**Background**

A northern power utility supplies small settlements and pumping sites from a 6 kV cable network with an isolated neutral. It needs a compact package transformer substation: a heated cabin that arrives complete. Two modules of opposite hand stand joined along one long side. This brief covers one module.

**Goals**

- Deliver 250 kVA at 400 V, 50 Hz, through four outgoing circuits of 100 A.
- Let either module feed the other's 400 V loads. The link between them must be serviceable while both modules are live.
- Keep lighting and heating supplied when either module is dead.
- Let one person isolate and earth the transformer by hand, with at most 250 N, while the 6 kV equipment stays closed. A wrong order must be impossible.
- Let the transformer roll out through a side on the site's 550 mm gauge track, with the building left standing.
- Give 800 mm clear at personnel doors and along every walkway.

**Constraints**

- Outdoor air is −60 to +40 °C, with full load at +40 °C. Switch rooms stay at +5 °C or above.
- Snow load is 2 kPa. Enclosure protection is IP23.
- The 6 kV network can feed a fault of 12.5 kA for 1 s. Impulse level is 60 kV.
- The base is welded to an existing foundation frame, 2400 × 5400 mm outside. Cables come up through the floor.
- For road transport: at most 3.0 m wide, 3.1 m high and 5.5 t, complete. The site crane has a spreader frame.
- Any insulating liquid must be held in full if it leaks.
- Volume is 120 modules a year, at a works cost of no more than €40,000 each.
- The maker builds switchgear and distribution transformers and has its own steel shop. It can manage 400 different items in one product. Its press brake folds 3 m; longer folds go to a heavy shop.

The designer's answer:

## What the numbers ask for

At 250 kVA the currents are 24 A at 6 kV and 361 A at 400 V. Heat, fault current and safe switching therefore matter more than conductor size. Four cases size the structure and the bay:

- Snow: 2 kPa over 2.7 × 6.0 m is 32 kN.
- Lifting: 4.9 t on four points is 12 kN each.
- Heat: the transformer loses 4.6 kW at full load.
- Fault: 12.5 kA has a first peak of about 31 kA.

## Three rooms in a row

| Choice | Alternative | Why it loses |
|---|---|---|
| Low voltage, transformer, 6 kV, in a row | Transformer at one end | One set of bars would have to cross the other switch room. In the middle, each set passes one partition |
| Steel frame with 100 mm wool sandwich panels | 100 mm concrete walls | 17.7 m² × 0.1 m × 2.4 t/m³ = 4.2 t, three quarters of the limit. Panels at 18.7 kg/m² weigh 0.3 t |
| Roof falling 4° | 20° roof that sheds snow | It rises 910 mm instead of 175, which puts the top at 3.35 m |
| Oil-filled transformer | Cast resin | Common resin climate classes stop far above −60 °C |
| Roof fan and louvres | Natural draught | 1.24 m between louvre banks at 15 K gives 0.7 Pa. That needs about 0.5 m² of free opening low and again high, all to be shut in winter |
| Own air-insulated 6 kV switches | Bought gas-insulated unit | The price aim favours work that our shop already does |

Both switch-room aisles run on through the joint wall. Each room needs only one outside door: this module carries the 6 kV room's, the twin the other. Nothing stands more than 2 mm beyond the joint line.

## A base that is also the lifting frame and the oil pan

Size 14 channels follow the 2400 × 5400 foundation. Tubes of 100 × 100 × 3 cross between them. Under the transformer, a 3 mm pan is seal-welded to the side channels and two bearers. It holds 1.55 × 2.39 × 0.025 + 1.25 × 2.39 × 0.10 = 0.39 m³, against 255 litres of oil.

Two welded S355 lugs serve the gate side. At the root, 12 kN × 160 mm on a 70 × 38 section gives 114 MPa, or 228 if two opposite points take the whole weight, against the 345 at which S355 this thick yields. The joint side has tapped blocks for M24 hoist rings, because the twin must close up against that face.

The roof purlins are 60 × 60 × 3 tube. The lower one carries 3.0 N/mm of snow over 1835 mm, which is 102 MPa. The purlins lie close to the ridge and eave beams, so the rafters bend little.

## Getting 4.6 kW out, and the transformer too

The fan moves 0.25 m³/s, so the air warms by 4600 / (0.25 × 1.2 × 1005) = 15 K. It draws through three louvre banks in the gate, each with a winter flap.

The gate clears 1380 × 2070 mm. The transformer is 772 mm across its fins and about 1355 mm high. Two floor bars guide its wheels with 2 mm of play each side, and their flared mouths gather it from 45 mm aside.

The core section is 19,400 mm². With 34 low-voltage turns it runs near 1.65 T. The 42 hollow fins cool the oil and flex as it swells, so no expansion vessel is needed.

## Switching 6 kV by hand, in one order only

The cable feeds a disconnector, then a load switch, three 50 A fuses and the transformer. A circuit breaker would add a relay and a drive for only 24 A.

The load switch must not depend on the speed of the operator's hand. Its handle squeezes a spring by 39.4 mm, from 757 to 1104 N, which stores 37 J. The spring passes dead centre and throws the blades. A 40 J damper stops the shaft at each end. Charging takes up to about 924 N × 34 mm / 230 mm = 137 N on the handle. When the rod then takes the shaft along against the same spring, this rises to about 185 N, before friction.

Interlocks force the order:

- A pin between two cams frees the disconnector only while the load switch is open.
- Sliding bars free the transformer-side earthing switch only while both main switches are open.
- A cubicle door opens only once its earthing switch is shut.

Voltage indicators show through the closed fronts whether the contacts to be earthed are dead.

## Coupling the twins at 400 V

A section breaker stands between two knife isolators, so it can be serviced with both busbars live. One isolator would leave one side of it live. Busbars of 60 × 6 aluminium run at 361 / 360 = 1.0 A/mm²; copper would cost more for no need. Two contactors and a phase relay pick whichever module is live for lighting and heating.

## How each family is made at 120 a year

| Family | Material | Process and what it asks |
|---|---|---|
| Base, posts, roof frame | S235 | Sawn and welded; the panels are drilled as they are fitted, to suit the frame's tapped holes, so weld distortion doesn't matter |
| Floors, pan, sills | S235 | Laser cut; pan and sills folded |
| Trims | 0.8 mm galvanised sheet | Laser cut and folded; eave pieces in lengths of 3 m or less. Only the 5.6 m side sill goes to the heavy shop |
| Gate leaves | 2 mm DC01 skin, 1.5 mm S235 liner | Louvres formed on the turret; liner folded, then welded on |
| Tank | 1.2 mm DC01 fins, S235 plate | Corrugating line, laser, welding |
| Core and coils | Grain-oriented steel, aluminium | Sheared and stacked; wound |
| Switchgear frames and doors | S235 | Welded and powder-coated empty; apparatus is then bolted in |
| Contacts | Copper; phosphor bronze for arcing jaws and fuse clips | Mostly laser cut, bent and tinned; the moving blades stay bare |
| Arc chutes, 360 a year | Acetal | Moulded, with draft and two slides for the chamber and the 7 mm slot |
| Isolator rod ends, 480 a year | Cast steel | Investment cast with the window for a captive nut |

The 400-item limit makes hidden near-twins share a drawing. One end channel serves both ends and one roof beam serves ridge and eave, with some spare holes.

Wall and roof panels, breakers, post insulators, fuses, dampers, tap changer, fan and heaters are bought.

## Order of assembly

1. Weld the base, lay in the wool and close the floors.
2. Weld posts and roof frame, with the partitions in their tracks.
3. Fit the auxiliary cabinet. Slide both fitted-out switchboards in through the open joint side, bolt them down, then add the remaining guards and the tall doors.
4. Roll in the filled transformer, chock it and connect its bars.
5. Weld in the posts of the walk-throughs, which would have blocked the boards, and fit the room services.
6. Close the joint wall, then fit wall panels, roof and trims.
7. Hang gate and door; test.

## Check against the brief

| Target | Verdict |
|---|---|
| 250 kVA, 6/0.4 kV, four circuits | Met by rating: 883/34 turns in delta-star give 15:1; feeder breakers are 100 to 160 A, and share the transformer's 361 A |
| Feeding the twin's 400 V loads | Met up to one transformer's 361 A for both modules together, through a 400 A breaker |
| Link serviceable with both modules live | Met for the section breaker, with both isolators open. They break no load, and nothing locks them to the breaker, so their handles need a lock whose key only the open breaker frees; servicing one needs the busbar on its side dead: does the buyer accept that? |
| Lighting and heating supply | To be tested; the relay changes over to the live module |
| 250 N by hand | To be tested; the load switch's handle needs about 185 N before the friction of its contacts. That friction must be worked out first; above the 65 N left, the handle needs a slip-on extension |
| Wrong order impossible | Missed in two places: only the indicator shows whether the incoming cable is dead before it is earthed, and no lock ties the 400 V breaker to the 6 kV switches. The cable's earthing handle needs a key from the switch at its far end, the transformer's one from the 400 V breaker, each locked open |
| Transformer rolls out, 550 gauge | Met only as far as the threshold: the wheels have no flanges, so on plain rails it could run off and tip. Loose channels, clamped along the site's rails, must guide them from there |
| 800 mm clear | The door and both openings to the twin clear 880. The 400 V aisle keeps 1270 − 282 = 988 beside a handle in mid-swing. Missed in the 6 kV room: the aisle is 775 beside the open earthing handles. Setting their 280 mm levers 15° lower on the hubs gives 775 + 280 × (cos 30° − cos 45°) = 819, for no more force; one in mid-swing still leaves 738, but only while its operator stands there |
| +5 °C inside at −60 °C | To be tested: 20 m² × 0.4 W/m²K × 65 K = 520 W through the outer faces and 5 m² × 0.8 W/m²K × 65 K = 260 W through the partition to a cold bay, against a 1 kW heater a room. If steel and leaks take more than the 220 W left, it must be larger |
| Full load at +40 °C | To be tested; the bay's air leaves at about 55 °C, so oil and windings must rise up to 15 K less than usually allowed. Their rise is to be calculated, and the fins deepened if it's too high; so is the 400 A breaker's rating in its closed room |
| Snow 2 kPa | Met: 102 MPa in the worst purlin, and about 11 more from the roof's own weight, against S235's 235 |
| IP23 | To be tested; mesh slots are 8 mm |
| 12.5 kA for 1 s, 60 kV impulse | Missed by the 25 mm² earth leads, as shown below; the rest is to be tested |
| Foundation 2400 × 5400, floor cable entry | Met: the base channels measure 2400 × 5400 outside, and 150 mm sleeves pass the floors |
| 3.0 m wide, 3.1 m high | Met: 2.71 and 2.78 m |
| 5.5 t | Met by estimate: 2.9 building + 1.1 transformer + 0.9 switchgear and services = 4.9 t |
| Liquid held in full | Met in capacity: over 380 litres for 255. The bay's floor is level with the gate's threshold, so drainage of a fast leak through its slots is to be tested |
| 400 items | Met, with none to spare; the new locks and track channels must replace other items |
| €40,000 | Not costed; bought panels, aluminium conductors, own switches and shared drawings serve it, but the parts list must be priced before release |

Trade-offs, and what must change:

- The earthing switches close at hand speed and have no making rating, so they depend on the key locks above.
- Their 25 mm² earth leads bear roughly 3.6 kA for 1 s. The bail that joins the phases carries a three-phase fault, but a double earth fault could overload a lead. That is 0.87 × 12.5 = 10.9 kA, which needs 10.9 / 3.6 × 25 = 76 mm², so they must be 95 mm² with bolts to suit, and run on in copper to the base: now they end on the cubicles' 2 mm sides, which only M8 bolts join to the floor.
- The eave reaches about 150 mm past the shackles in the lugs, so the spreader must hold the slings outside the eave while its hook is over the centre of gravity; the roof's own width isn't enough. If the site's is too narrow, we must supply one.
- The S235 frame has no stated impact grade for −60 °C, and the NBR tank gaskets stiffen in deep cold. Lifting and cold starts at that limit remain unproven. The base and lugs need steel and welds proven tough at −60 °C, the gaskets fluorosilicone, and the tank an oil that still flows there, at a higher price.

The model that follows doesn't contain these changes yet. We won't release it for building until the locks, earth leads, track channels, earthing handles, lifting steel, gaskets and oil are settled and the open sums done; the rest must be done before the first delivery.

design.py (build123d, millimetres) builds the pieces and their assembly, and ends with product, the parts list, where each made piece names the folder of its shop programs. Its other words: bodies: what moves as one, the first standing still; joins: how the copies of a body hold; joints: a tree, each at 0 in the pose drawn; stops: copies that meet at the end of a range; loops: pins that close a linkage; followers: pushed along until they touch; springs: their two ends; order: each copy with the way it comes from, and how far; show: about six seconds of the product at work; carries: the load of its use; yearly: how many are made in a year; spec: the ratings, loads, sizes and flows of such a product; tools: tool points with their payload; harnesses: wires and cables with their ends, holds and runs, cut to length; fills: oil, gas, sand, potting or vacuum in a vessel, not drawn. Part 1 of 13:

FILE: design.py
"""Insulated block substation, 6/0.4 kV: one 250 kVA module of a twin station.

x runs from the joint with the twin module (0) to the gate wall, y from the front end wall to the rear one.
The rooms follow each other along y: low voltage (LV), transformer, high voltage (HV).
The twin is of the other hand, and the aisles of both switch rooms run on through it. Each room has one outside door, in an end wall:
this module carries the HV room's, the twin the LV room's. Nothing but the 2 mm joint sheets stands beyond x = 0.
"""
from math import acos, atan2, ceil, copysign, cos, degrees, hypot, radians, sin, sqrt, tan

from build123d import *


# ======================================================================== sizes
# Turns that point a piece's +z, and so a screw's head, the named way.
UP, DOWN = Rot(0, 0, 0), Rot(180, 0, 0)
FRONT, BACK = Rot(90, 0, 0), Rot(-90, 0, 0)
LEFT, RIGHT = Rot(0, -90, 0), Rot(0, 90, 0)
ABOUT, OVER = Rot(0, 0, 180), Rot(0, 180, 0)
SIDES = (-1, 1)
HEXAGONS = {5: (8, 3.5, 4.7), 6: (10, 4, 5.2), 8: (13, 5.3, 6.8), 10: (16, 6.4, 8.4), 12: (18, 7.5, 10.8),
            16: (24, 10, 14.8), 20: (30, 12.5, 18)}  # across flats, head, nut
COARSE = {4: 0.7, 5: 0.8, 6: 1, 8: 1.25, 10: 1.5, 12: 1.75, 16: 2, 20: 2.5, 24: 3}


def polar(radius, angle, centre=(0, 0)):
    return centre[0] + radius * cos(radians(angle)), centre[1] + radius * sin(radians(angle))


def grid(us, vs):
    return [(u, v) for u in us for v in vs]


def both(half, middle=0):
    return middle - half, middle + half


def row(first, pitch, count):
    return [first + pitch * k for k in range(count)]


def centred(pitch, count):
    return row(-pitch * (count - 1) / 2, pitch, count)


# ---- building
WIDTH, LENGTH, EAVE, SLOPE = 2500, 5600, 2300, 4  # over the walls; the roof's underside at the gate wall; its fall in degrees
WALL, SKIN, TRIM, TRIM_R = 100, 0.5, 0.8, 2
FRAME_W, FRAME_L = WIDTH - WALL, LENGTH - 2 * WALL
MID_X, MID_Y = FRAME_W / 2, LENGTH / 2
BASE_H, BASE_FLANGE, BASE_T = 140, 58, 6  # size 14 channel
BEARER, FLOOR_T, BELLY_T, PAN_T = 100, 4, 0.8, 3
BEARER_TOP = BASE_H - BASE_T
FLOOR = BEARER_TOP + FLOOR_T
LUG_Y, PARTITION_Y, GAUGE = 800, 2025, 550
LUG, LUG_SLOT, LUG_SLOT_X = (175, 70, 38, 12), (50, 22), 135  # reach, width, height at root and tip
LUG_YS, LIFT_BLOCK, HOIST_THREAD = (LUG_Y, LENGTH - LUG_Y), (40, 120), 24  # a block at each end of the two lifting bearers: thickness, width
BEARER_YS = [LUG_Y, 1300, PARTITION_Y, MID_Y - GAUGE / 2]
BEARER_YS += [LENGTH - y for y in reversed(BEARER_YS)]
PARTITION_YS = (PARTITION_Y, LENGTH - PARTITION_Y)
BASE_INSIDE, FLOOR_W = FRAME_W - 2 * BASE_T, FRAME_W - 2 * BASE_FLANGE
FLOOR_START, FLOOR_END, FLOOR_WOOL_T = WALL + BASE_FLANGE, PARTITION_Y + 35, 122
FLOOR_WOOL_L, WOOL_ROOM = PARTITION_Y - BEARER / 2 - FLOOR_START, 3  # wool is cut clear of the steel that it lies round
SLEEVE_D, SLEEVE_T, SLEEVE_X, SLEEVE_Y = 159, 4.5, 1960, 1650  # cable entries
POST, BEAM_H, TUBE_T, CORNER_LEG, CORNER_T = 60, 100, 3, 90, 7
RIDGE_TOP, EAVE_TOP, TIE_Z, TIE_H = 2468, 2306, 2210, 40
SPAN, FALL = FRAME_W - 2 * POST, tan(radians(SLOPE))
RAFTER_HALF = SPAN / 2 / cos(radians(SLOPE))
JOINT_T, JOINT_SEAM, BUS_WINDOW, BUS_WINDOW_AT, BRIDGE = 2, 1350, (480, 200), (1700, 2130), 3  # the wall toward the twin
PAN_DRAIN_Z, BASE_EARTH_AT = 19, (300, 20)  # under the sills


def roof_z(x):
    return EAVE + (WIDTH - x) * FALL


def under_roof(y, height):
    return Pos(MID_X, y, roof_z(MID_X)) * Rot(0, SLOPE, 0) * Pos(0, 0, -height / 2)


# Each wall's frame: x to the right as seen from outside, y into the building, the origin on the outer face.
GATE_WALL = Pos(WIDTH, 0, 0) * Rot(0, 0, 90)
JOINT_WALL = Pos(-JOINT_T, LENGTH, 0) * Rot(0, 0, -90)
REAR_WALL = Pos(0, LENGTH, 0) * ABOUT

PANEL_W, PANEL_FOOT, PANEL_HEAD, SEAM = 1190, 42, 2298, 1
PANEL_MID = (PANEL_FOOT + PANEL_HEAD) / 2
GROOVE_PITCH, GROOVE_W, GROOVE_DEPTH = 130, 26, 2
GROOVES, GROOVE_FLOOR = row(75, GROOVE_PITCH, 9), GROOVE_W - 2 * GROOVE_DEPTH
DRIP, WEEP_D, WEEP_Y, WEEP_PITCH = (30, 8), 12, 18, 460  # a channel under the panels' outer edge drains through the sill
PANEL_SCREW_D, PANEL_SCREW_HOLE = 6, 6.6
END_PANEL_XS, SIDE_SEAM = (0, PANEL_W), 860
CUT_PANEL_W = SIDE_SEAM - WALL
CUT_GROOVES = [CUT_PANEL_W - u for u in reversed(GROOVES[:6])]
FOOT_SCREW, HEAD_SCREW = 95, 55  # above the ground; below the roof
SIDE_SCREW_ZS = (FOOT_SCREW, EAVE - HEAD_SCREW)
END_SCREW_XS = [x + u for x in END_PANEL_XS for u in GROOVES[::2]]
REAR_SCREW_XS = GROOVES[:1] + [PANEL_W + u for u in GROOVES[::4]]
SIDE_SCREW_YS = [WALL + u for u in CUT_GROOVES[1::2]] + [SIDE_SEAM + u for u in GROOVES[:8:2]]
SIDE_SCREW_YS += [LENGTH - y for y in SIDE_SCREW_YS]
PILOT, CLEAR = 3.2, 4.5  # holes for 4.2 tapping screws
RIVET_D, RIVET_HOLE, RIVET_ROOM, LUG_T = 4, 4.1, 7, 3  # blind rivets; the room for their tails in the wool; the sign and the fittings' lugs that they hold
SILL_T, SILL_TOP, SILL_OUT = 3, 80, 6
CORNER_TRIM, CORNER_RIVET_X, CORNER_RIVET_Y, CORNER_RIVET_ZS = 140, 128, 116, (90, 620, 1015, 1720, 2250)
REAR_RIVET_ZS = CORNER_RIVET_ZS[1:2] + CORNER_RIVET_ZS[3:]  # the sill holds the rear trim's foot
TOP_TRIM, TOP_TRIM_ENDS, TOP_RIVET_XS, TOP_RIVET_DROP = 35, (20, WIDTH + 9), (1150, 1715), 22
TOP_TRIM_TURN = (sum(TOP_TRIM_ENDS) - 2 * TOP_RIVET_DROP * sin(radians(SLOPE))) * cos(radians(SLOPE))  # the rear one is the same, turned end for end
TOP_TRIM_RIVETS, REAR_TRIM_RIVETS = ([(x, roof_z(x) - TOP_RIVET_DROP) for x in xs] for xs in (TOP_RIVET_XS, [TOP_TRIM_TURN - x for x in TOP_RIVET_XS]))
FRONT_RIVETS, REAR_RIVETS = TOP_TRIM_RIVETS + grid([WIDTH - CORNER_RIVET_X], CORNER_RIVET_ZS), REAR_TRIM_RIVETS + grid([WIDTH - CORNER_RIVET_X], REAR_RIVET_ZS)
JAMB_TRIM_W, JAMB_TRIM_Y, JAMB_RIVET_ZS = 110, 2005, (170, PANEL_MID, 2170)
SIGN, SIGN_AT = (700, 300), (2008, 2098)
SIGN_RIVETS = grid(both(336), both(138))
LAMP_AT, LAMP_HOLES = (1130, 2120), grid(both(108), [0])
BOX_AT, BOX_RIVETS = (1130, 1162), grid([0], both(48))

ROOF_RUN, ROOF_PANEL, ROOF_PANELS, OVERHANG = 2705, 1000, 6, 200
ROOF = Pos(0, -OVERHANG, roof_z(0)) * Rot(0, SLOPE, 0)  # x down the slope, the origin on the underside
ROOF_AT = [ROOF * Pos(0, ROOF_PANEL * k, 0) for k in range(ROOF_PANELS)]
RIB_PITCH, RIB_H, RIB_TOP, RIB_FOOT, ROOF_LAP = 250, 40, 25, 70, 170
RIBS, SOFFIT_GROOVES = row(125, RIB_PITCH, 4), row(62.5, 125, 8)
PURLIN_XS, FASCIA_LIP, FASCIA_LENGTH, FASCIA_JOINT = (200, 2270), 30, 3000, 2510
ROOF_SCREWS = grid(PURLIN_XS, RIBS[1:3])
LAP_RIVETS = grid(row(100, 500, 6), RIBS[:1])  # stitch each side lap along its rib, over a butyl tape
FAN_PANEL, FAN_AT, FAN_D, FAN_PLATE_T = 2, (420, ROOF_PANEL / 2), 250, 1.5  # the extract fan over the transformer bay
FASCIA_YS, EAVE_TRIM_RIVET = row(FASCIA_LENGTH / 2, FASCIA_LENGTH, 2), 2526
SOFFIT_RIVETS = [(EAVE_TRIM_RIVET, RIBS[1]), (ROOF_RUN - FASCIA_LIP / 2, ROOF_PANEL / 2)]
GABLE_RIVET_XS, GABLE_RIVET_IN = (60, 1270, *both(30, FASCIA_JOINT), 2655), 15
GABLE_TRACK, GABLE_GAP = (WALL + 2 * TRIM, 32), 0.8  # the stock U track for 100 panels: web and flange; its play before the roof's edge

PARTITION_T, PARTITION_W, TRACK, TRACK_W, TRACK_T = 50, SPAN / 2 - 6, 25, 60, 3  # play: 4 in the track, 6 at each post and 10 on top, packed with fire sealant
PARTITION_Z, PARTITION_H, PARTITION_GROOVES = FLOOR + TRACK_T, TIE_Z - FLOOR - 2 * TRACK_T - 10, row(55, GROOVE_PITCH, 9)
LV_PASS_Z, LV_PASS, LV_PASS_SCREWS = FLOOR + 803, (420, 100), grid(both(230), both(70))  # where the bars pass
HV_PASS_Z, HV_PASS, HV_PASS_SCREWS = FLOOR + 602.5, (540, 200), grid(both(290), both(120))
BAY_LAMP_AT, ROOM_LAMP_AT = (620, 2310), (-600, -15)  # on the front truss; from the middle of each end rafter, facing the switchgear
GUIDE, GUIDE_XS, GUIDE_PLAY, FLARE, WHEEL_STOP_X = (10, 16), (640, 2335), 2, (250, 45), 375  # the bars that guide the transformer's wheels
BARRIER_Z, BARRIER = 1150, (40, 60)

GATE_W, DOOR_W, OPENING_TOP = 1380, 880, 2210  # clear openings
DOOR_X, DOOR_POST_TOP, DOOR_TRIM = PANEL_W - POST - DOOR_W / 2, 2388, (20, 30, 1.5)  # the trim's laps on frame and panel, and its thickness
PASSAGE_Y, PASSAGE_W = 880, DOOR_W  # where the aisles pass into the twin
GATE_LEAF, DOOR_LEAF, LEAF_H, LEAF_Z = 700, 910, 2100, 1175  # LEAF_Z: the height of a leaf's middle
LEAF_T, LEAF_LIP, LEAF_DEPTH, LINER_T, SEAL_T, SEAL_SQUEEZE = 2, 20, 59.5, 1.5, 4, 1
LEAF_BACK = LEAF_T + LEAF_DEPTH + LINER_T
HINGE_OFF, HINGE_OUT, HINGE_ZS = 12, 24, both(737)  # the pin, from the leaf's edge and face
LOUVRE, VENT_ZS = (300, 20, 10), both(622)
LEAF_VENTS = (VENT_ZS, VENT_ZS[:1], ())  # of the gate, of its passive leaf, and of the door
LOUVRE_ZS, LEDGE, LEDGE_Z = centred(30, 8), (530, 10, 4), -946
VENT, VENT_R, VENT_BACK, FLAP = (330, 250), 14, 83, (580, 262, 1.5)
FLAP_PIN = (VENT_BACK + 1, -VENT[1] / 2 - 12)
LATCH_IN, HANDLE_OUT, ASTRAGAL_T, SPACER = 150, 54, 5, (12.3, 24)
HASP, HASP_IN, HASP_FOOT = (45, 4), 10, 36  # the padlock lugs' flat bar, and their place from a leaf's edge
GATE_OPEN, PASSIVE_OPEN, MAGNET_AT = 147, 138, (-65, LEAF_H / 2 - 68)
SHOOT = (-GATE_LEAF / 2 + LEAF_LIP - 11, 32)  # the shoot bolt on the passive leaf's edge


def hung(wall, middle, width, side, angle):
    """A leaf's hinge pin, and the middle of its outer face when it stands open by angle; side -1 is hinged on the left."""
    pin = wall * Pos(middle + side * (width / 2 + HINGE_OFF), -SEAL_T - LEAF_T - HINGE_OUT, LEAF_Z)
    return pin, pin * Rot(0, 0, side * angle) * Pos(-side * (width / 2 + HINGE_OFF), HINGE_OUT, 0)


LEAF_NAMES = ("gate", "passive gate", "HV room door")
LEAF_WIDTHS, LEAF_SIDES, LEAF_ANGLES = (GATE_LEAF, GATE_LEAF, DOOR_LEAF), (-1, 1, -1), (GATE_OPEN, PASSIVE_OPEN, 0)
LEAF_WALLS, LEAF_MIDDLES = (GATE_WALL, GATE_WALL, REAR_WALL), (*both(GATE_LEAF / 2 + 3, MID_Y), -DOOR_X)
LEAF_PINS, LEAVES = zip(*map(hung, LEAF_WALLS, LEAF_MIDDLES, LEAF_WIDTHS, LEAF_SIDES, LEAF_ANGLES))
GATES, DOOR, DOORWAY = LEAVES[:2], LEAVES[2], REAR_WALL * Pos(-DOOR_X, 0, 0)
VENTS = [leaf * Pos(0, 0, z) for leaf, zs in zip(LEAVES, LEAF_VENTS) for z in zs]
LATCHES = [GATES[0] * Pos(GATE_LEAF / 2 - LATCH_IN, 0, 0) * RIGHT, DOOR * Pos(DOOR_LEAF / 2 - LATCH_IN, 0, 0)]
TRUSS_SHEETS = [Pos(0, PARTITION_YS[0] - POST / 2 - 1.5, 0), Pos(0, PARTITION_YS[1] + POST / 2, 0)]
END_RAFTERS = [under_roof(y, BEAM_H) for y in both(FRAME_L / 2 - POST / 2, MID_Y)]
LV_LAMP, HV_LAMP = (end * Pos(ROOM_LAMP_AT[0], -side * POST / 2, ROOM_LAMP_AT[1]) * turn for end, side, turn in zip(END_RAFTERS, SIDES, (DOWN, UP)))
LAMPS = [GATE_WALL * Pos(LAMP_AT[0], 0, LAMP_AT[1]), LV_LAMP, TRUSS_SHEETS[0] * Pos(BAY_LAMP_AT[0], 1.5, BAY_LAMP_AT[1]) * DOWN, HV_LAMP]
SWITCH_BOX = GATE_WALL * Pos(BOX_AT[0], 0, BOX_AT[1])

# ---- transformer: sealed, oil filled, 250 kVA, 6/0.4 kV, Dyn11, ONAN
TRANSFORMER = Pos(MID_X, MID_Y, BASE_H)  # the origin lies on the bay's floor; the LV side is -y
WHEEL_D, WHEEL_W, AXLE_D, FORK_W, FORK_T = 100, 40, 20, 64, 6
WHEEL_EDGE, HUB_D, HUB_L, HUB_BORE = 2, 40, FORK_W - 2 * FORK_T - 1, AXLE_D + 0.2
AXLE_SHOULDER, AXLE_THREAD = FORK_W + 0.5, 22  # the nut tightens on the shoulder, and can't close the fork
WHEELS = grid(both(GAUGE / 2), both(GAUGE / 2))
SKID_Z, SKID_W, SKID_H, SKID_T, SKID_L = 110, 100, 50, 6, 680
TANK_Z, TANK_H, TANK_X, TANK_Y = SKID_Z + SKID_H + 6, 900, 510.2, 195  # the inside: floor, height, half length, half width
FIN_T, FIN_GAP, FIN_DEPTH, FIN_PITCH, FINS, FIN_END, FIN_RIM = 1.2, 6, 190, 45, 21, 56, 50
RIM_Z, RIM_T, RIM, GASKET_T, COVER_T = TANK_Z + TANK_H, 10, (1130, 500), 4, 6
COVER_Z, STOP_WINDOW, COVER_GASKET = RIM_Z + RIM_T + GASKET_T, (1070, 440), (14, 5)  # the gasket's section before it is squeezed to its stop
COVER_RIB, CORE_SEAT_T, SEAT_TONGUE, SEAT_SHIM, TIE_HEAD_HOLE = (420, 10), 12, 18, (44, 6), 23
COVER = TRANSFORMER * Pos(0, 0, COVER_Z + COVER_T)  # on top of the cover
COVER_BOLTS = grid(row(-549, 183, 7), both(234)) + grid(both(549), both(78))
LIMB_PITCH, YOKE_ZS, PACKETS = 325, (264, 840), ((156, 70), (120, 120), (70, 156))  # each step's width and depth: 1.65 T
LIMB_XS = row(-LIMB_PITCH, LIMB_PITCH, 3)
CORE_HALF = PACKETS[0][0] / 2
WINDOW_ZS, END_RING_T = (YOKE_ZS[0] + CORE_HALF, YOKE_ZS[1] - CORE_HALF), 18
COIL_Z, COIL_H = WINDOW_ZS[0] + END_RING_T, WINDOW_ZS[1] - WINDOW_ZS[0] - 2 * END_RING_T
LV_COIL, COIL_TUBE, HV_COIL = (180, 226), (232, 242), (250, 314)  # 34 turns of foil; 883 turns of 3.15 wire, with taps 927
FORMER_BORE, STICK_W, STICKS, MAT_T, BOARD_T = 176, 8, 12, 0.5, 2
COIL_WEDGE, WEDGE_TIP = (37, 8), 60  # four centre each coil on its limb: their section, and the slant of the end that is driven in
CLAMP_Y = CORE_HALF + BOARD_T
LEAD_W, LEAD_T, LEAD_R, LEAD_TOP, FOIL_LEAD_YS = 40, 5, 8, 840, (-93.5, -108.5)  # the bars at the start and the finish of a foil: 1.8 A/mm2
STAR_RISE, PHASE_RISE, CROSS_Z = (-146, 865), (-163, 858), 945  # (y, z) at which the leads turn up outside the clamp; where they cross
END_RING, OIL_HOLE, OIL_HOLES, LEAD_NOTCH = (FORMER_BORE, HV_COIL[1] + 4), 20, [polar(sum(COIL_TUBE) / 4, angle) for angle in row(-45, 30, 10)], (52, 118, 6)
CLAMP_L, CLAMP_ZS = 900, (WINDOW_ZS[0] - BASE_H / 2, WINDOW_ZS[1] + BASE_H / 2)
CLAMP_BOLT_XS, TIE_XS, HANGER_XS, FLANGE_HOLE = both(428), both(LIMB_PITCH / 2), both(310), 35
POLE_PITCH = 180  # of everything at 6 kV
HV_BUSHINGS, LV_BUSHINGS = grid(row(-POLE_PITCH, POLE_PITCH, 3), [85]), grid(row(-240, 120, 4), [-100])  # LV: N, a, b, c
HV_STUDS = [polar(123 / 2, angle) for angle in row(45, 90, 4)]  # tank hole 24/250: 74, with four M10 on 123
HV_PORCELAIN, LV_PORCELAIN, SEAT_T = 215, 50, 3
CAP_D, CAP_H, CAP_R, CAP_BORE = 56, 10, 6, 12.5
HV_CAP_Z, LV_CAP_Z, COLLAR = HV_PORCELAIN + 2 * SEAT_T, LV_PORCELAIN + 2 * SEAT_T, (44, 6)
HV_LAP, LV_LAP = HV_CAP_Z + CAP_H + HEXAGONS[12][2], LV_CAP_Z + COLLAR[1] + HEXAGONS[20][2]  # where the bars lie, over the cover
TAP_AT, FILLER_AT, GAUGE_AT, POCKET_AT, FILLER_H, DRAIN_Z = (410, 0), (-410, 110), (-410, -100), (410, -110), 150, 35
TAP_XS, TAP_RAIL, TAP_RAIL_TOP, TAP_TERMINAL, TAP_POST_X = row(45, 15, 6), (30, 40), -100, (29, -125), -340  # from each limb; heights from the cover
CLEAT, CLEAT_Y, HV_LEAD_Y, HV_LEAD_XS, CLEAT_HOLES = (900, 86, 12), 138, 165, (-15, -70), (12.5, 5)  # each coil's start and finish, from its limb
FILLER_D, FILLER_T, FILLER_THREAD = 60, 5, 25
POCKET, POCKET_HEAD, POCKET_BORE, HANGER_D, BOSS_D = (20, 60), (30, 20), (12, 70), 25, 30  # diameters and lengths

# ---- LV switchboard: section, incomer and feeder panel; each panel's origin is its front left foot
BAY_W, BAY_H, LV_DEPTH, MEMBER, FRONT_T, BACK_T = 760, 1900, 600, 40, 2, 1.5
BAY_MID, GUARD_TOP = BAY_W / 2, BAY_H + 160  # the fronts rise past the busbars
LV_BOARD = Pos(MID_X - 1.5 * BAY_W, PARTITION_Y - 55 - LV_DEPTH, FLOOR)
SECTION, INCOMER, FEEDER = LV_PANELS = [LV_BOARD * Pos(BAY_W * k, 0, 0) for k in range(3)]
SHEET_SCREW_ZS, DRIVE_SCREW_XS = (150, 1000, 1850), (-57, 28)  # where fronts and backs are screwed on; either side of an LV hand drive
SIDE_BAR_XS, FLOOR_BOLT_YS, SOCKET_ROOM = both(BAY_MID - 22, BAY_MID), (20, 490), 22  # the bars that are bolted to the floor, and their bolts along them
FLOOR_BOLT_XS = [BAY_W * k + x for k in range(3) for x in SIDE_BAR_XS if k or x < BAY_MID]  # along the board; the HV cubicles take the last four
TOP_ANGLE_X, TOP_ANGLE = 19, (30, 40, 3)
STRIP, STRIP_Y, STRIP_Z, STRIP_SLOTS, STRIP_SCREW_Y = (500, 35), 300, 1842.5, row(-225, 50, 10), 384
LEAD_YS, LEAD_SWINGS, LEAD_LENGTH, LEAD_WIRE, LEAD_EYE, LEAD_WRAP, LEAD_NECK = row(250, 100, 3), (0, -3, 17), 225, 3, 5, 285, 60
UPRIGHT_X, UPRIGHT_Y, UPRIGHT_LEG, UPRIGHT_H, RAIL_BOLT_X = 22, 372, 32, BAY_H - MEMBER - TOP_ANGLE[2], 40
MOUNT_Y = UPRIGHT_Y + 3  # the face of the mounting rails
PHASE_PITCH, BAR_W, BAR_T, BAR_R = 80, 60, 6, 12
PHASES = row(-PHASE_PITCH, PHASE_PITCH, 3)
STANDOFF_H, STANDOFF_X, BUS_YS, BUS_START = 70, 36, (495, 385, 275), 395
STANDOFF_RS, STANDOFF_RIB_ZS, STANDOFF_RIB = (35, 30), (35, 53), 5  # its cone at foot and top; the ribs, and how far they stand out
BUS_Z, FLAG_BOLTS = BAY_H + STANDOFF_H, both(13)
CABINET_DOOR, CABINET_DOOR_AT = (570, 1180), (665, 725)  # a door's place is the middle of its hinge edge
METER_DOOR, METER_DOOR_AT, METER_DOOR_OPEN = (570, 520), (665, 1610), 90
DOOR_PAN, DOOR_LAP, LOCK_IN, PIN_AT = 18, 15, 40, (7, -12)
HINGE_LEAF, TALL_HINGE_ZS, HINGE_RIVETS = (16, 1.5), both(330), grid([10], both(190))  # a hinge's fixed leaf, and its rivets from the pin
LOCK_CUTOUT, LOCK_FLATS = 22.4, 20.2  # a quarter-turn lock's usual cut-out, whose four flats keep its case from turning
HATCH, HATCH_Z, HATCH_T, HATCH_SCREWS = (620, 355), 1855, 5, grid(both(325, BAY_MID), [0])  # the opening over the isolators
GUARD_T, GUARD_Y, GUARD_SHELF, APRON_Y, GUARD_LUG = 1.5, 265, 850, 100, (120, 30)  # the covers behind the LV doors
GUARD_PLAY, GUARD_LEANS = 2, [(0, 0), (0, -42), (44, 0), (0, 0)]  # in its doorway; (x, z) by which each one's back lies aside of its mouth

# ---- LV isolator, 1000 A; its origin is the middle of its base's face
SWITCH_XS, SWITCH_Y, SWITCH_Z = (512, 197), 325, 1604
ISOLATORS = [SECTION * Pos(x, SWITCH_Y, SWITCH_Z) for x in SWITCH_XS]
SWITCH_BASE, CHEEK_XS, CHEEK_SCREWS, FOOT_X, FOOT_Z = (260, 190, 12), (127, -108), grid([-12], both(14.5)), 27, 87
FOOT_W, FOOT_REACH, FOOT_SCREW_YS, CHEEK_TAB = 30, 42, (24, 37), 44
CONTACT_T, BLADE_T, TERMINAL_Z, CONTACT_SCREWS = 5, 3, 131, grid([20], (38, 66))
PAD_W, KNIFE_ZS, KNIFE_REACHES, KNIFE_TENON, KNIFE_BEVEL = 55, (27, 72), (50, 56), 30, (1, 15)  # the bevel's depth and angle
BLADE_PIVOT, BLADE_TIE, SHAFT, INNER_ARM = (-40, -50), (-40, -2), (28, 0), 27  # (y, z)
TIE_TUBE = (8, 15)  # bore and outside of the sleeves and caps on the tie bar
CLIP_R, CLIP_Y, CLIP_ZS, CLIP_WIRE, DIMPLE = 19, -52, (48, 30), 3, 0.6
CLIP_SET = 12  # degrees by which a contact spring is bent further than it sits: 50 N a ring
BAR_Y = SWITCH_Y - CONTACT_T  # the back of the bars that lie on the terminals
CRANK_X, CRANK, CRANK_ANGLE, THROW, LINK_T, PLAY = 160, 37, 45, 90, 5, 0.5
CRANK_PIN = polar(CRANK, CRANK_ANGLE)
SHAFT_D, SHAFT_SHOULDERS, SHAFT_ENDS = 14, (CHEEK_XS[1] + 3.2, CHEEK_XS[0] - 0.2), (CHEEK_XS[1] - 3, CRANK_X + LINK_T - 0.5)
PIVOT_OUT, HANDLE_L, EARTH_HANDLE_L, HANDLE_ANGLE = 38, 230, 280, 120  # the hand drive
STOP_R, STOP_ANGLE, STOP_D, STOP_L = 21, 290, 8, 15  # its stop pin
CATCH_ANGLE, CATCH_D, CATCH_STROKE = 150, 5, 6  # the plunger that locks an HV handle at either end
ROD_D, ROD_L, ROD_THREAD, ROD_FLATS = 12, 160, 68, (10, 12)
ROD_TILT, NECK_RISE, ELBOW_Y, STRAP_W = 3, 11, -24, 20  # the rod's axis passes over the crank's pin, and falls toward the handle
ROD_YS = (-96, -145, -258, -322)  # from the crank's pin: where the rod's two sockets begin and end
SOCKET_D, SOCKET_BORE, CAGE, CAGE_WALL = 26, (12.5, 32), (11.5, 19.2), 5  # each socket cages a nut in a window behind its mouth

# ---- LV breakers and bars
CRADLE, CRADLE_FLOOR, BREAKER, DRAW_OUT = (240, 260, 80), 26, (200, 220, 120), 30
CONTROL_BLOCK = (CRADLE[0] / 2 + 12, -20, -60)  # the mouths of the control terminals on either side of a cradle
BREAKER_Z, INCOMER_Z, TANG_Z, BREAKER_SCREWS = 1050, 1470, 160, grid(both(40), both(100))
BREAKERS = [SECTION * Pos(SWITCH_XS[0], MOUNT_Y, BREAKER_Z), INCOMER * Pos(BAY_MID, MOUNT_Y, INCOMER_Z)]
TAIL_Z, TAIL_END, TAIL_BOLT, CT_Y = LV_PASS_Z - FLOOR - BAR_T / 2, 770, 745, 450
PEN_Z, PEN_Y, NEUTRAL_X = 300, LV_DEPTH - MEMBER, BAY_MID - 2 * PHASE_PITCH
PEN_STUD_XS = (BAY_W + MEMBER / 2, 2 * BAY_W + MEMBER / 2, 3 * BAY_W - MEMBER / 2)
LOOP_ZS, CABLE_RAIL_ZS = (820, 780, 740), (650, 400)
COMB_Y, COMB_ZS, COMB_SUPPORT_XS = 340, row(BREAKER_Z + 60, -60, 3), (66, 694)  # 30 x 10 bars at 60 centres
DROPPER_XS, FEEDER_XS, FUSE_UNIT_XS = row(112, 72, 3), row(335, 80, 4), (664, 634)  # the last for the auxiliary cabinet and the meters

# ---- HV cubicles: transformer feeder and incomer, backs to the partition
HV_DEPTH, HV_H, SIDE_T, LID_T, DRIVE_POST, POST_SCREW_ZS = 800, 1960, 2, 1.5, (30, 60), both(60)  # the last: over and under each hand drive
CROSSBAR_YS, LID_SCREW_XS = both(HV_DEPTH / 2 - 2 * SIDE_T - MEMBER / 2, HV_DEPTH / 2), both(320, BAY_MID)
COMMON_BOLTS = grid(both(300, HV_DEPTH / 2), (200, 1600))  # (y, z) of the bolts that join the two cubicles
HV_FEEDER = Pos(MID_X + BAY_MID, PARTITION_YS[1] + 55 + HV_DEPTH, FLOOR) * ABOUT
CUBICLES = [HV_FEEDER, HV_FEEDER * Pos(-BAY_W, 0, 0)]
POLES = row(BAY_MID - POLE_PITCH, POLE_PITCH, 3)
RAIL_W, RAIL_H, RAIL_T = 80, 32, 4  # the channels that carry the insulators
INSULATOR_H, ROW_ZS = 130, (1540, 1170, 845)  # fixed contacts, pivots, the feeder's bottom terminals
LIVE_Y = HV_DEPTH - MEMBER - INSULATOR_H
PAD_T, PAD_XS, KNIFE_REACH, HV_BLADE, HV_BAR_W, HV_BAR_T = 5, (-22, 35), 52, (30, 5), 40, 5
MAIN_KNIFE, PIVOT_KNIFE, EARTH_KNIFE, HV_LAP_Z = (-120, -84), (22, 62), (-99, -69), 50  # from the insulator's bolt
PIVOT_AT = (-35, sum(PIVOT_KNIFE) / 2)
HV_PIVOT, HV_BLADE_L, TIE_R, PINCH_R = (LIVE_Y + PIVOT_AT[0], ROW_ZS[1] + PIVOT_AT[1]), 236, 85, 190  # (y, z); along the blade
HV_TIE, BLADE_SPRING = (HV_PIVOT[0], HV_PIVOT[1] + TIE_R), (2, 13, 20)  # a spring's wire, outside and fitted length
BLADE_BEVEL, BLADE_WIPE, BLADE_SPRING_FREE = (2, 20), 1, (27, 5)  # the lead-in's depth and angle; how far the knife spreads the blades; free length and coils: 170 N
ARC_R, ARC_W, ARC_T, CHUTE_Z, JAW_T = 282, 14, PAD_T - BLADE_WIPE, -48, 2  # the arcing knife's finger, about the pivot; its jaws, from the insulator's bolt
ARC_JAW_L, CHUTE_WALL, CHUTE_DRAFT, CORE_DRAFT = 84, 2.5, 1, 0.6  # the jaws' length; the chute round them is moulded
CHAMBER, CHAMBER_Z, CHUTE_EAR = (20, 27, ARC_JAW_L + 14), CHUTE_Z - 2.5, (20, 14, 8)  # its width, height and depth; the ears' reach, length and height
ARC_SLOT, NOZZLE = ARC_T + 3, ((160, -44), (142, -79))  # the slot's width at its throat; the reach and level of its upper and lower corner at the mouth
THROAT_ZS, CHUTE_R = (-45.5, -62.5), 1.5  # the slot's top and floor at its throat; the radius of the inside corners
ARC_JAW_SET, EARTH_JAW_SET, FUSE_CLIP_SET = 1.1, 0.9, 2  # degrees by which these jaws are bent further than they sit: 14, 125 and 75 N a jaw
MAIN_SHAFT, EARTH_Y, EARTH_DROP, HV_SHAFT_D, BEARING_D, BEARING_T = (735, 1320), 450, 275, 25, 46, 20
BEARING_BORE, JOURNAL_D, HV_SHAFT_SHOULDER, HV_SHAFT_END = 20, 19.7, BAY_MID - SIDE_T - BEARING_T - 0.7, BAY_MID - SIDE_T - 2
BEARING_EARS, EAR_R, EAR_ANGLES = grid([0], both(38)), 8, (30, 90)  # a flange's two screws; how they lie at a shaft's left and right end
BEARING_SCREW_HOLE, HEAD_ROOM, SHAFT_DRAW = 6.4, 20, 70  # the last: how far the shafts are drawn forward, to be lifted out
HV_SHAFTS = [MAIN_SHAFT, MAIN_SHAFT, (EARTH_Y, ROW_ZS[2] - EARTH_DROP), (EARTH_Y, ROW_ZS[1] - EARTH_DROP)]  # feeder, incomer; then their earthing switches
SHAFT_PLACES = [cubicle * Pos(0, *at) * Rot(angle, 0, 0) for cubicle, at, angle in zip(CUBICLES * 2, HV_SHAFTS, (0, 0, THROW, THROW))]
HV_CRANK_X, HV_ARM, HV_ARM_ANGLE, HV_LINK_OFF = 70, 66, 35, 60
HV_LINK_XS = [x - HV_LINK_OFF for x in POLES]  # a link for each pole, as near as its lever's clearance lets it come
ROD_W, ROD_BOLT_YS, ROD_SETTING = 30, (145, 180), 6  # the lap between a rod and its eye is set by so much either way
EARTH_R, EARTH_ANGLE, EARTH_BLADE, EARTH_JAW = 222, 75, (40, 8), (100, 30, 5)  # the jaws' place on the blade, which is shut at this angle; its section; a jaw's length and section
HV_CRANKS = [shaft * Pos(HV_CRANK_X + LINK_T, 0, 0) for shaft in SHAFT_PLACES]
DISC_X, DISC_T, DISC_R, DISC_LIFT, DISC_PIN = 728, 6, 55, 10, (42, -80)  # the interlock's cams; a tapped hole's radius, and its angle from the flat
LOCK_PIN_D, LOCK_CONE, LOCK_DEPTH, LOCK_BUSH = 20, (8, 5), 4, (27, 26)  # the pin between the two switches; its cones rise at 32 degrees
LOCK_HOLE_D, LOCK_HOLE = 19, (42, 185)  # the cams' seat for its cones; its place, by radius and angle from the flat
CAM_TIE, CAM_TIE_ANGLE, CAM_TIE_LIP, CAM_TIE_PLAY = (20, 8), 300, (11, 12), (2, 0.2)  # the yoke over those two cams: its section; a lip's reach and width; play on rim and face
CAM_TIE_TAIL, CAM_TIE_SCREW = (12, 46), 39  # the tail that is screwed to the common wall: its width and reach, and where the screw is
INTERLOCK_PLAY = 1.5  # of a bar between its two cams, which lift it by 10
FINGER_DROP, FINGER_HOLE = 180, 45  # where the bus interlock's finger passes the common wall, below the main shafts
PAWL_PIVOT, PAWL_T, PAWL_SWING, PAWL_FINGER = (50, 110), 4, 5, 14  # the door pawl, from the earthing handle's pivot
NECK_D, NECK_ZS = 40, (11.7, 17)  # the groove in a bearing, from the wall
SPRING_ANGLE, CHARGING_ARM = 135, 280  # the load switch's spring stands between a crank on its shaft and a lever that is loose on it
OPENING_SPRING, OPENING_SPRING_FREE, ANCHOR_T, TONGUE_W = (5, 34, 222), (308, 29), 6, 22  # 8.8 N/mm: 750 N at rest, 1100 N at dead centre
CHARGING_HUB, CHARGING_T, CHARGING_LINK, LOST_MOTION = (HV_SHAFT_D + 0.25, 35), 8, 300, 37.5  # the last: half the slot in the feeder's rod
BUFFER_X, BUFFER_T, BUFFER_ARM, BUFFER_NOSE, BUFFER_ANGLE = 699, 12, 55, 15, 10  # the lever that meets the dampers, and its turn either side of their mid stroke
DAMPER, DAMPER_PITCH, DAMPER_ROD, DAMPER_STROKE, DAMPER_SEAT_Y, DAMPER_SEAT_T = (20, 85), 1.5, 8, 19, -85, 6
INDICATOR, INDICATOR_CUTOUT, INDICATOR_AT, DIVIDER_TAP = (96, 48, 50), (92, 45), (640, 1450), (45, 10)  # the voltage indicator; where its leads leave their insulators
DAMPER_BOLT_X, DAMPER_FOOT = BUFFER_X - 4, 20  # where the dampers' bracket is bolted to the rails, and how far its feet reach past the bolts
BRAID_BOSS = (100, -150)
FUSE_BODY, FUSE_CAP, FUSE_OUT, CLIP_T = (292, 68), (33, 45), 52, 2  # HV fuse 292: lengths and diameters
CHUTE_SCREWS = grid(both(15), [CHUTE_Z])
HV_BUS_YS, HV_BUS_Z, HV_CROSS_Z = row(HV_DEPTH / 2 + POLE_PITCH, -POLE_PITCH, 3), HV_H - INSULATOR_H - HV_BAR_T, 1680
HV_TAIL_Z, HV_TAIL_BOLT, WALL_BUSHING_BOLTS = HV_PASS_Z - FLOOR - HV_BAR_T / 2, 1060, grid([0], both(68))
WALL_FLANGE, WALL_GASKET_T, WALL_BUSHING_END, WALL_BUSHING_HOLE = (168, 16), 2, (68, 125), 104
PLATE_EARTH_AT = (-260, -90)  # the earth bolt of the wall bushings' plate

# ---- auxiliary cabinet on the LV room's outer wall; its origin is the inner corner at the back, bottom left
AUX_W, AUX_H, AUX_DEPTH, AUX_T, AUX_Z, WALL_RAIL = 497, 635, 203, 1.5, 1150, 20
TRUNKING, TRUNKING_T, TRUNKINGS = (100, 34, 1030), 2, [(482, 1060), (LAMP_AT[0], 1120)]  # (y, z) of each one's foot
RAIL_FACE = FRAME_W - TRUNKING[1] - WALL_RAIL
AUX = Pos(RAIL_FACE - AUX_T, 720, AUX_Z) * Rot(0, 0, -90)  # its place
AUX_DOOR, AUX_DOOR_AT, AUX_DOOR_OPEN = (484, 630), (490, 314), 95
AUX_OPENING, AUX_OPENING_Z, GUTTER = (461, 596), 316, 14  # a lip stands out round the opening, inside the door's rim
AUX_BOLTS, PLATE_BOLTS = grid((16, 478), (185, 617)), [(80, 42), (455, 62), (46, 551), (421, 582)]
PLATE_Y, DIN_H, MODULE = -18, 7.5, 17.8
GROMMET_D, GROMMETS = 28, grid(row(124, 48.5, 6), [-97]) + grid(row(148, 48.5, 3), [-49])
DUCT, LONG_DUCT, SHORT_DUCT, DUCT_PITCH, DUCT_SLOT = 40, 582, 230, 12.5, 7.5
LONG_DUCTS, SHORT_DUCTS = grid((46, 226), [311]), grid([361], (582, 423, 182))
LONG_RAIL, SHORT_RAIL, CONTACTOR_RAIL, END_RAIL = 560, 225, 170, 125
LONG_RAIL_AT, SHORT_RAILS, END_RAIL_AT = (142, 320), grid([360], (505, 298)), (402, 120)
COLUMN_TOP, COLUMN = 588, (4, 2, 2, 2, 2, 2, 2, 2, 4, 4)  # the outgoing breakers' poles, from the top
ROW_LEFT, ROW = 251, (3, 3, 2, 1, 3)  # first supply, its sensing, the phase relay, control, second supply
TOGGLE_AT, TOGGLE_THROW, SWITCHED_ON = (-56, -8), 70, (2, 4, 5, 7)
CONTACTOR_XS, SMALL_BREAKER_X, TERMINAL_X = (312, 407), 370, 419
SMALL_TRANSFORMER_AT, SMALL_TRANSFORMER_SCREWS = (300, 92), grid(both(33), both(48))
LINK_BARS, LINK_WAYS, STRIP_WAYS, RELAY_WAYS = grid(LONG_RAIL_AT[:1], (87, 54)), centred(7.5, 10), centred(6.2, 10), centred(5, 6)  # the neutral bar lies over the earth bar
MOUTH_Y, MODULE_HALF, CONTACTOR_POLES, COIL_TERMINALS, LIGHTING_TERMINALS = -22, 40.5, centred(21, 3), grid(both(10), [-12]), row(18, -16, 4)
DOOR_SOCKET_AT, SOCKET_HOLE = (-130, -110), (30, 30)
HEATER_Y, HEATER_Z, HEATER_BOLTS = 480, 620, grid(both(180), [0])
WALL_RAIL_ZS = [*[AUX_Z + z for _, z in AUX_BOLTS[:2]], HEATER_Z]
EARTH_STRIP, EARTH_STRIP_X = (1300, 40, 6), 250
TRAY_W, TRAY_H, TRAY_T, LONG_TRAY, CROSS_TRAY_Z = 100, 35, 1.5, 4880, 2185
TRAY_X, TRAY_Z = POST + TRAY_W / 2, TIE_Z + TIE_H
FIRE_STOP_T, TRAY_LANES = 50, ((-42, 13), (0, 20), (18, 11), (42, 13))  # where the cables in the tray pass a partition, and the room of each
CONDUIT, CONDUIT_T, ROOM_SWITCH_Z, WALL_SLEEVE = 25, 1.5, 1600, 25
SWITCH_SCREWS, LINK_BOX, LINK_BOX_Y, LINK_ENTRIES = grid(both(19), [-35]), (100, 200, 90), 980, grid(row(22, 28, 3), [60])  # over the LV aisle
CONDUIT_X, CONDUIT_YS = POST + CONDUIT / 2, [PASSAGE_Y - (PASSAGE_W + POST) / 2, *both(-(PASSAGE_W + POST) / 2, LENGTH - PASSAGE_Y)]  # to two switches and a heater

# ======================================================================== materials and finishes
RED, WHITE, GREY, TANK_GREY = "#8c1a20 paint", "#e6e7e4 paint", "#cfd1cf paint", "#7d868a paint"
# The building's enamel dries in air, and is brushed over the late welds. Switchgear frames, fronts and doors are welded and powder-coated while they are empty;
# all that is fitted to them afterwards is bolted, screwed or riveted.
FRAME = {"material": "mild steel S235", "finish": RED}
ROOM_FRAME = {"material": "mild steel S235", "finish": WHITE}
FORMED = {"material": "steel DC01", "finish": RED}
GREY_STEEL = {"material": "mild steel S235", "finish": GREY}
TANK_STEEL = {"material": "mild steel S235", "finish": TANK_GREY}
ZINC_STEEL = {"material": "mild steel S235", "finish": "zinc steel"}
STAINLESS = {"material": "stainless steel 304", "finish": "stainless steel"}
CAST_STEEL = {"material": "cast steel", "finish": "zinc steel"}
RED_SHEET = {"material": "galvanised steel DX51D", "finish": RED}
BARE_SHEET = {"material": "galvanised steel DX51D", "finish": "zinc steel"}
BUSBAR = {"material": "aluminium 1350", "finish": "aluminium"}
COPPER = {"material": "copper ETP", "finish": "copper"}
TINNED = {"material": "copper ETP", "finish": "tin"}

SPRING_STEEL = {"material": "spring steel", "finish": "blackened steel"}
CORE_STEEL = {"material": "grain-oriented electrical steel", "finish": "steel"}
BRASS = {"material": "brass C360", "finish": "brass"}
PORCELAIN = {"material": "porcelain", "finish": "#5a2f1e porcelain"}
GLASS_EPOXY = {"material": "G10 laminate", "finish": "#b9a426 plastic"}
GLASS_ROD = {"material": "pultruded GRP", "finish": "#d9d4c0 plastic"}
CLEAR_SHEET = {"material": "PC V0", "finish": "clear"}
GASKET = {"material": "rubber NBR", "finish": "black rubber"}

# ======================================================================== the list of pieces
PIECES, PLACES, USES = {}, {}, {}


def listed(name, entry, places):
    """Enters a piece in the product, with the place of each of its copies."""
    def enter(make):
        PIECES[name], PLACES[name], make.places = entry, places, places
        return make
    return enter


def made(name, stuff, places, **more):
    return listed(name, {"folder": name.lower().replace(" ", "_"), **stuff, **more}, places)


def bought(name, what, material, finish, grams, places, **more):
    return listed(name, {"bought": what, "material": material, "finish": finish, "grams": round(grams), **more}, places)


def stock(name, size, places):
    return listed(name, {"bought": size, "finish": "zinc steel"}, places)


def use(piece, name, places):
    """Adds copies of a piece that serves in several places, and gives them the name of their job."""
    USES[name], PLACES[name] = (piece, len(PLACES[piece])), places
    PLACES[piece].extend(places)


def wool(length, width, thick, cut=""):
    """A slab of basalt wool, 110 kg/m3, bought cut to size."""
    return f"mineral wool slab {length:.0f} x {width:.0f} x {thick:.0f} {cut}".strip(), "mineral wool", "#b8a76a wool", length * width * thick * 110e-6


def sandwich(kind, length, width, cut):
    """A panel of 18.7 kg/m2, bought cut to size. Its skins are rolled into a tongue and a groove, which come with a bead of sealant."""
    return f"{kind} sandwich panel {length:.0f} x {width} x {WALL}, basalt wool between 0.5 steel, interlocking edges, {cut}", "galvanised steel DX51D", WHITE, length * width * 18.7e-3


def thread(d, pitch, start, end, male=False):
    return {"male": male, "d": d, "pitch": pitch, "from": list(start), "to": list(end)}


def copies(make):
    piece = make()
    return [place * piece for place in make.places]


# ======================================================================== features
# Each adds to or cuts from the part being built. A sketch lies square to the named axis, with
# (u, v) = (y, z), (x, z) or (x, y), and is extruded from a to b along that axis.
CUT, THROUGH = Mode.SUBTRACT, 7000
CENTRE = [(0, 0)]


def push(sketch, axis, a, b, mode=Mode.ADD):
    a, b = sorted((a, b))
    plane = {"x": Plane.YZ.offset(a), "y": Plane.XZ.offset(-b), "z": Plane.XY.offset(a)}[axis]
    extrude(plane * sketch, b - a, dir=plane.z_dir, mode=mode)


def block(x0, x1, y0, y1, z0, z1, mode=Mode.ADD):
    with Locations(((x0 + x1) / 2, (y0 + y1) / 2, (z0 + z1) / 2)):
        Box(abs(x1 - x0), abs(y1 - y0), abs(z1 - z0), mode=mode)


def prism(corners, axis, a=-THROUGH, b=THROUGH, mode=Mode.ADD):
    with BuildSketch() as s:
        Polygon(*corners, align=None)
    push(s.sketch, axis, a, b, mode)


def trim_to(corners, axis):
    prism(corners, axis, mode=Mode.INTERSECT)


def rounds(d, centres, axis, a, b, mode=Mode.ADD):
    with BuildSketch() as s:
        with Locations(*centres):
            Circle(d / 2)
    push(s.sketch, axis, a, b, mode)


def drill(d, centres, axis, a=-THROUGH, b=THROUGH):
    if centres:
        rounds(d, centres, axis, a, b, CUT)


def pads(width, height, centres, axis, a, b, r=0, mode=Mode.ADD):
    with BuildSketch() as s:
        with Locations(*centres):
            if r:
                RectangleRounded(width, height, r)
            else:
                Rectangle(width, height)
    push(s.sketch, axis, a, b, mode)


def windows(width, height, centres, axis, a=-THROUGH, b=THROUGH, r=0):
    pads(width, height, centres, axis, a, b, r, CUT)


def slots(length, width, centres, axis, a=-THROUGH, b=THROUGH, mode=CUT, rotation=0):
    with BuildSketch() as s:
        with Locations(*centres):
            SlotOverall(length, width, rotation)
    push(s.sketch, axis, a, b, mode)


def ticks(centre, radius, length, angles, face):
    """A scale that is engraved round centre, in a face that looks toward -y."""
    with BuildSketch() as s:
        with Locations(*[Location(polar(radius, angle, centre), angle) for angle in angles]):
            Rectangle(length, 0.4)
    push(s.sketch, "y", face, face + 0.3, CUT)


def hexagon(flats, a, b, mode=Mode.ADD):
    with BuildSketch() as s:
        RegularPolygon(flats / 2, 6, major_radius=False)
    push(s.sketch, "z", a, b, mode)


def lever(hub, hub_r, eye, eye_r, axis, a, b):
    """Two round ends joined by their tangents."""
    way = degrees(atan2(eye[1] - hub[1], eye[0] - hub[0]))
    spread = degrees(acos((hub_r - eye_r) / hypot(eye[0] - hub[0], eye[1] - hub[1])))
    with BuildSketch() as s:
        with BuildLine():
            heel = ThreePointArc(*[polar(hub_r, way + turn, hub) for turn in (spread, 180, -spread)])
            toe = ThreePointArc(*[polar(eye_r, way + turn, eye) for turn in (-spread, 0, spread)])
            Line(heel @ 1, toe @ 0)
            Line(toe @ 1, heel @ 0)
        make_face()
    push(s.sketch, axis, a, b)


def turned(profile, mode=Mode.ADD):
    """A closed (radius, z) profile, revolved about z."""
    with BuildSketch(Plane.XZ) as s:
        Polygon(*profile, align=None)
    revolve(s.sketch, Axis.Z, mode=mode)


def fold(path, t, axis, a, b, r=None):
    """Bent sheet. The path is one face of its section, the metal lies to the left of it; inside radius r, or t, or one for each bend."""
    radii, near = r if isinstance(r, list) else [r or t] * len(path), [Vector(*p) for p in path]
    ways = [(q - p).normalized() for p, q in zip(near, near[1:])]
    lefts = [Vector(-w.Y, w.X) for w in ways]
    far = [p + (m + n) * (t / (1 + m.dot(n))) for p, m, n in zip(near, lefts[:1] + lefts, lefts + lefts[-1:])]
    outside = [v.cross(w).Z > 0 for v, w in zip(ways, ways[1:])]
    with BuildSketch() as s:
        with BuildLine():
            FilletPolyline(*near, radius=[r + t * o for r, o in zip(radii, outside)])
            FilletPolyline(*far, radius=[r + t * (not o) for r, o in zip(radii, outside)])
            Line(near[0], far[0])
            Line(near[-1], far[-1])
        make_face()
    push(s.sketch, axis, a, b)


def box_section(width, height, wall, axis, a, b):
    with BuildSketch() as s:
        RectangleRounded(width, height, 2 * wall)
        RectangleRounded(width - 2 * wall, height - 2 * wall, wall, mode=CUT)
    push(s.sketch, axis, a, b)


def angle_section(width, height, wall, axis, a, b):
    prism([(0, 0), (width, 0), (width, wall), (wall, wall), (wall, height), (0, height)], axis, a, b)


def channel_section(flange, height, wall, axis, a, b):
    """The back of the web lies on u = 0, astride v = 0."""
    pads(flange, height, [(flange / 2, 0)], axis, a, b)
    windows(flange, height - 2 * wall, [(flange / 2 + wall, 0)], axis)


# ======================================================================== plain and standard shapes
def tapped(d, centres, axis, a, b):
    """The planned threads of holes drilled at these centres."""
    def point(u, v, w):
        return {"x": (w, u, v), "y": (u, w, v), "z": (u, v, w)}[axis]
    return [thread(d, COARSE[d], point(u, v, a), point(u, v, b)) for u, v in centres]


def shank(d, a, b):
    """A coarse outside thread along z."""
    return [thread(d, COARSE[d], (0, 0, a), (0, 0, b), True)]


def tube(width, height, wall, axis, length):
    with BuildPart() as p:
        box_section(width, height, wall, axis, 0, length)
    return p.part


def slab(x, y, z):
    with BuildPart() as p:
        Box(x, y, z, align=Align.MIN)
    return p.part


def ring(bore, outside, height):
    with BuildPart() as p:
        rounds(outside, CENTRE, "z", 0, height)
        drill(bore, CENTRE, "z")
    return p.part


def coil_spring(wire, outside, length):
    return ring(outside - 2 * wire, outside, length)


def mirrored(piece, plane):
    with BuildPart() as p:
        add(piece)
        mirror(about=plane, mode=Mode.REPLACE)
    return p.part


def hex_bolt(d, length):
    with BuildPart() as p:
        hexagon(HEXAGONS[d][0], 0, HEXAGONS[d][1])
        rounds(d, CENTRE, "z", -length, 0)
        chamfer(p.edges().sort_by(Axis.Z)[0], 0.6)
    return p.part


def washer_bolt(d, length):
    """The origin lies under its captive washer."""
    washer = d / 4
    with BuildPart() as p:
        with Locations((0, 0, washer)):
            add(hex_bolt(d, length))
        rounds(2 * d, CENTRE, "z", 0, washer)
    return p.part


def sprung_bolt(name, d, length, places):
    """Enters a bolt with a captive conical washer."""
    return bought(name, f"hexagon bolt M{d}x{length} with captive conical washer", "steel", "zinc steel", d * d * (length + 2 * d) / 165, places,
                  threads=shank(d, 0, d / 4 - length))


def hex_nut(d, washer=0):
    """washer: the thickness of a captive conical washer."""
    with BuildPart() as p:
        hexagon(HEXAGONS[d][0], washer, washer + HEXAGONS[d][2])
        if washer:
            rounds(2 * d + 2, CENTRE, "z", 0, washer)
        drill(d, CENTRE, "z")
    return p.part


def lap_nut(name, d, places):
    """Enters a nut with a captive conical washer, for a bolted busbar lap."""
    return bought(name, f"nut M{d} with captive conical washer", "steel", "zinc steel", d ** 3 / 75, places,
                  threads=tapped(d, CENTRE, "z", 0, 2 + HEXAGONS[d][2]))


def pan_screw(d, length, point=0.5):
    head, height = {4: (8, 3.1), 4.2: (8, 3.5), 5: (9.5, 3.7), 6: (12, 4.6)}[d]
    with BuildPart() as p:
        turned([(0, -length), (max(d / 2 - point, 0.4), -length), (d / 2, point - length), (d / 2, 0), (head / 2, 0), (head / 2, height), (0, height)])
        fillet(p.edges().filter_by(GeomType.CIRCLE).sort_by(Axis.Z)[-1], height / 2)
    return p.part


def shoulder_screw(d, shoulder, thread_d, thread_length):
    with BuildPart() as p:
        rounds(d + 5, CENTRE, "z", 0, 5)
        rounds(d, CENTRE, "z", -shoulder, 0)
        rounds(thread_d, CENTRE, "z", -shoulder - thread_length, -shoulder)
        hexagon(d / 2, 2, 5, CUT)
    return p.part


# ======================================================================== fasteners that serve in several places
@stock("Tapping screw", "TAPPING 4.2x16", [])
def make_tapping_screw():
    return pan_screw(4.2, 16, 3.4)


@stock("M4x10 screw", "ISO7045 M4x10", [])
def make_m4x10_screw():
    return pan_screw(4, 10)


@bought("M6x12 flange screw", "flanged hexagon screw M6x12", "steel", "zinc steel", 6, [], threads=shank(6, 0, -12))
def make_m6x12_flange_screw():
    with BuildPart() as p:
        rounds(6, CENTRE, "z", -12, 0)
        rounds(16, CENTRE, "z", 0, 1.5)
        hexagon(10, 1.5, 6)
    return p.part


@stock("M6x16 bolt", "ISO4017 M6x16", [])
def make_m6x16_bolt():
    return hex_bolt(6, 16)
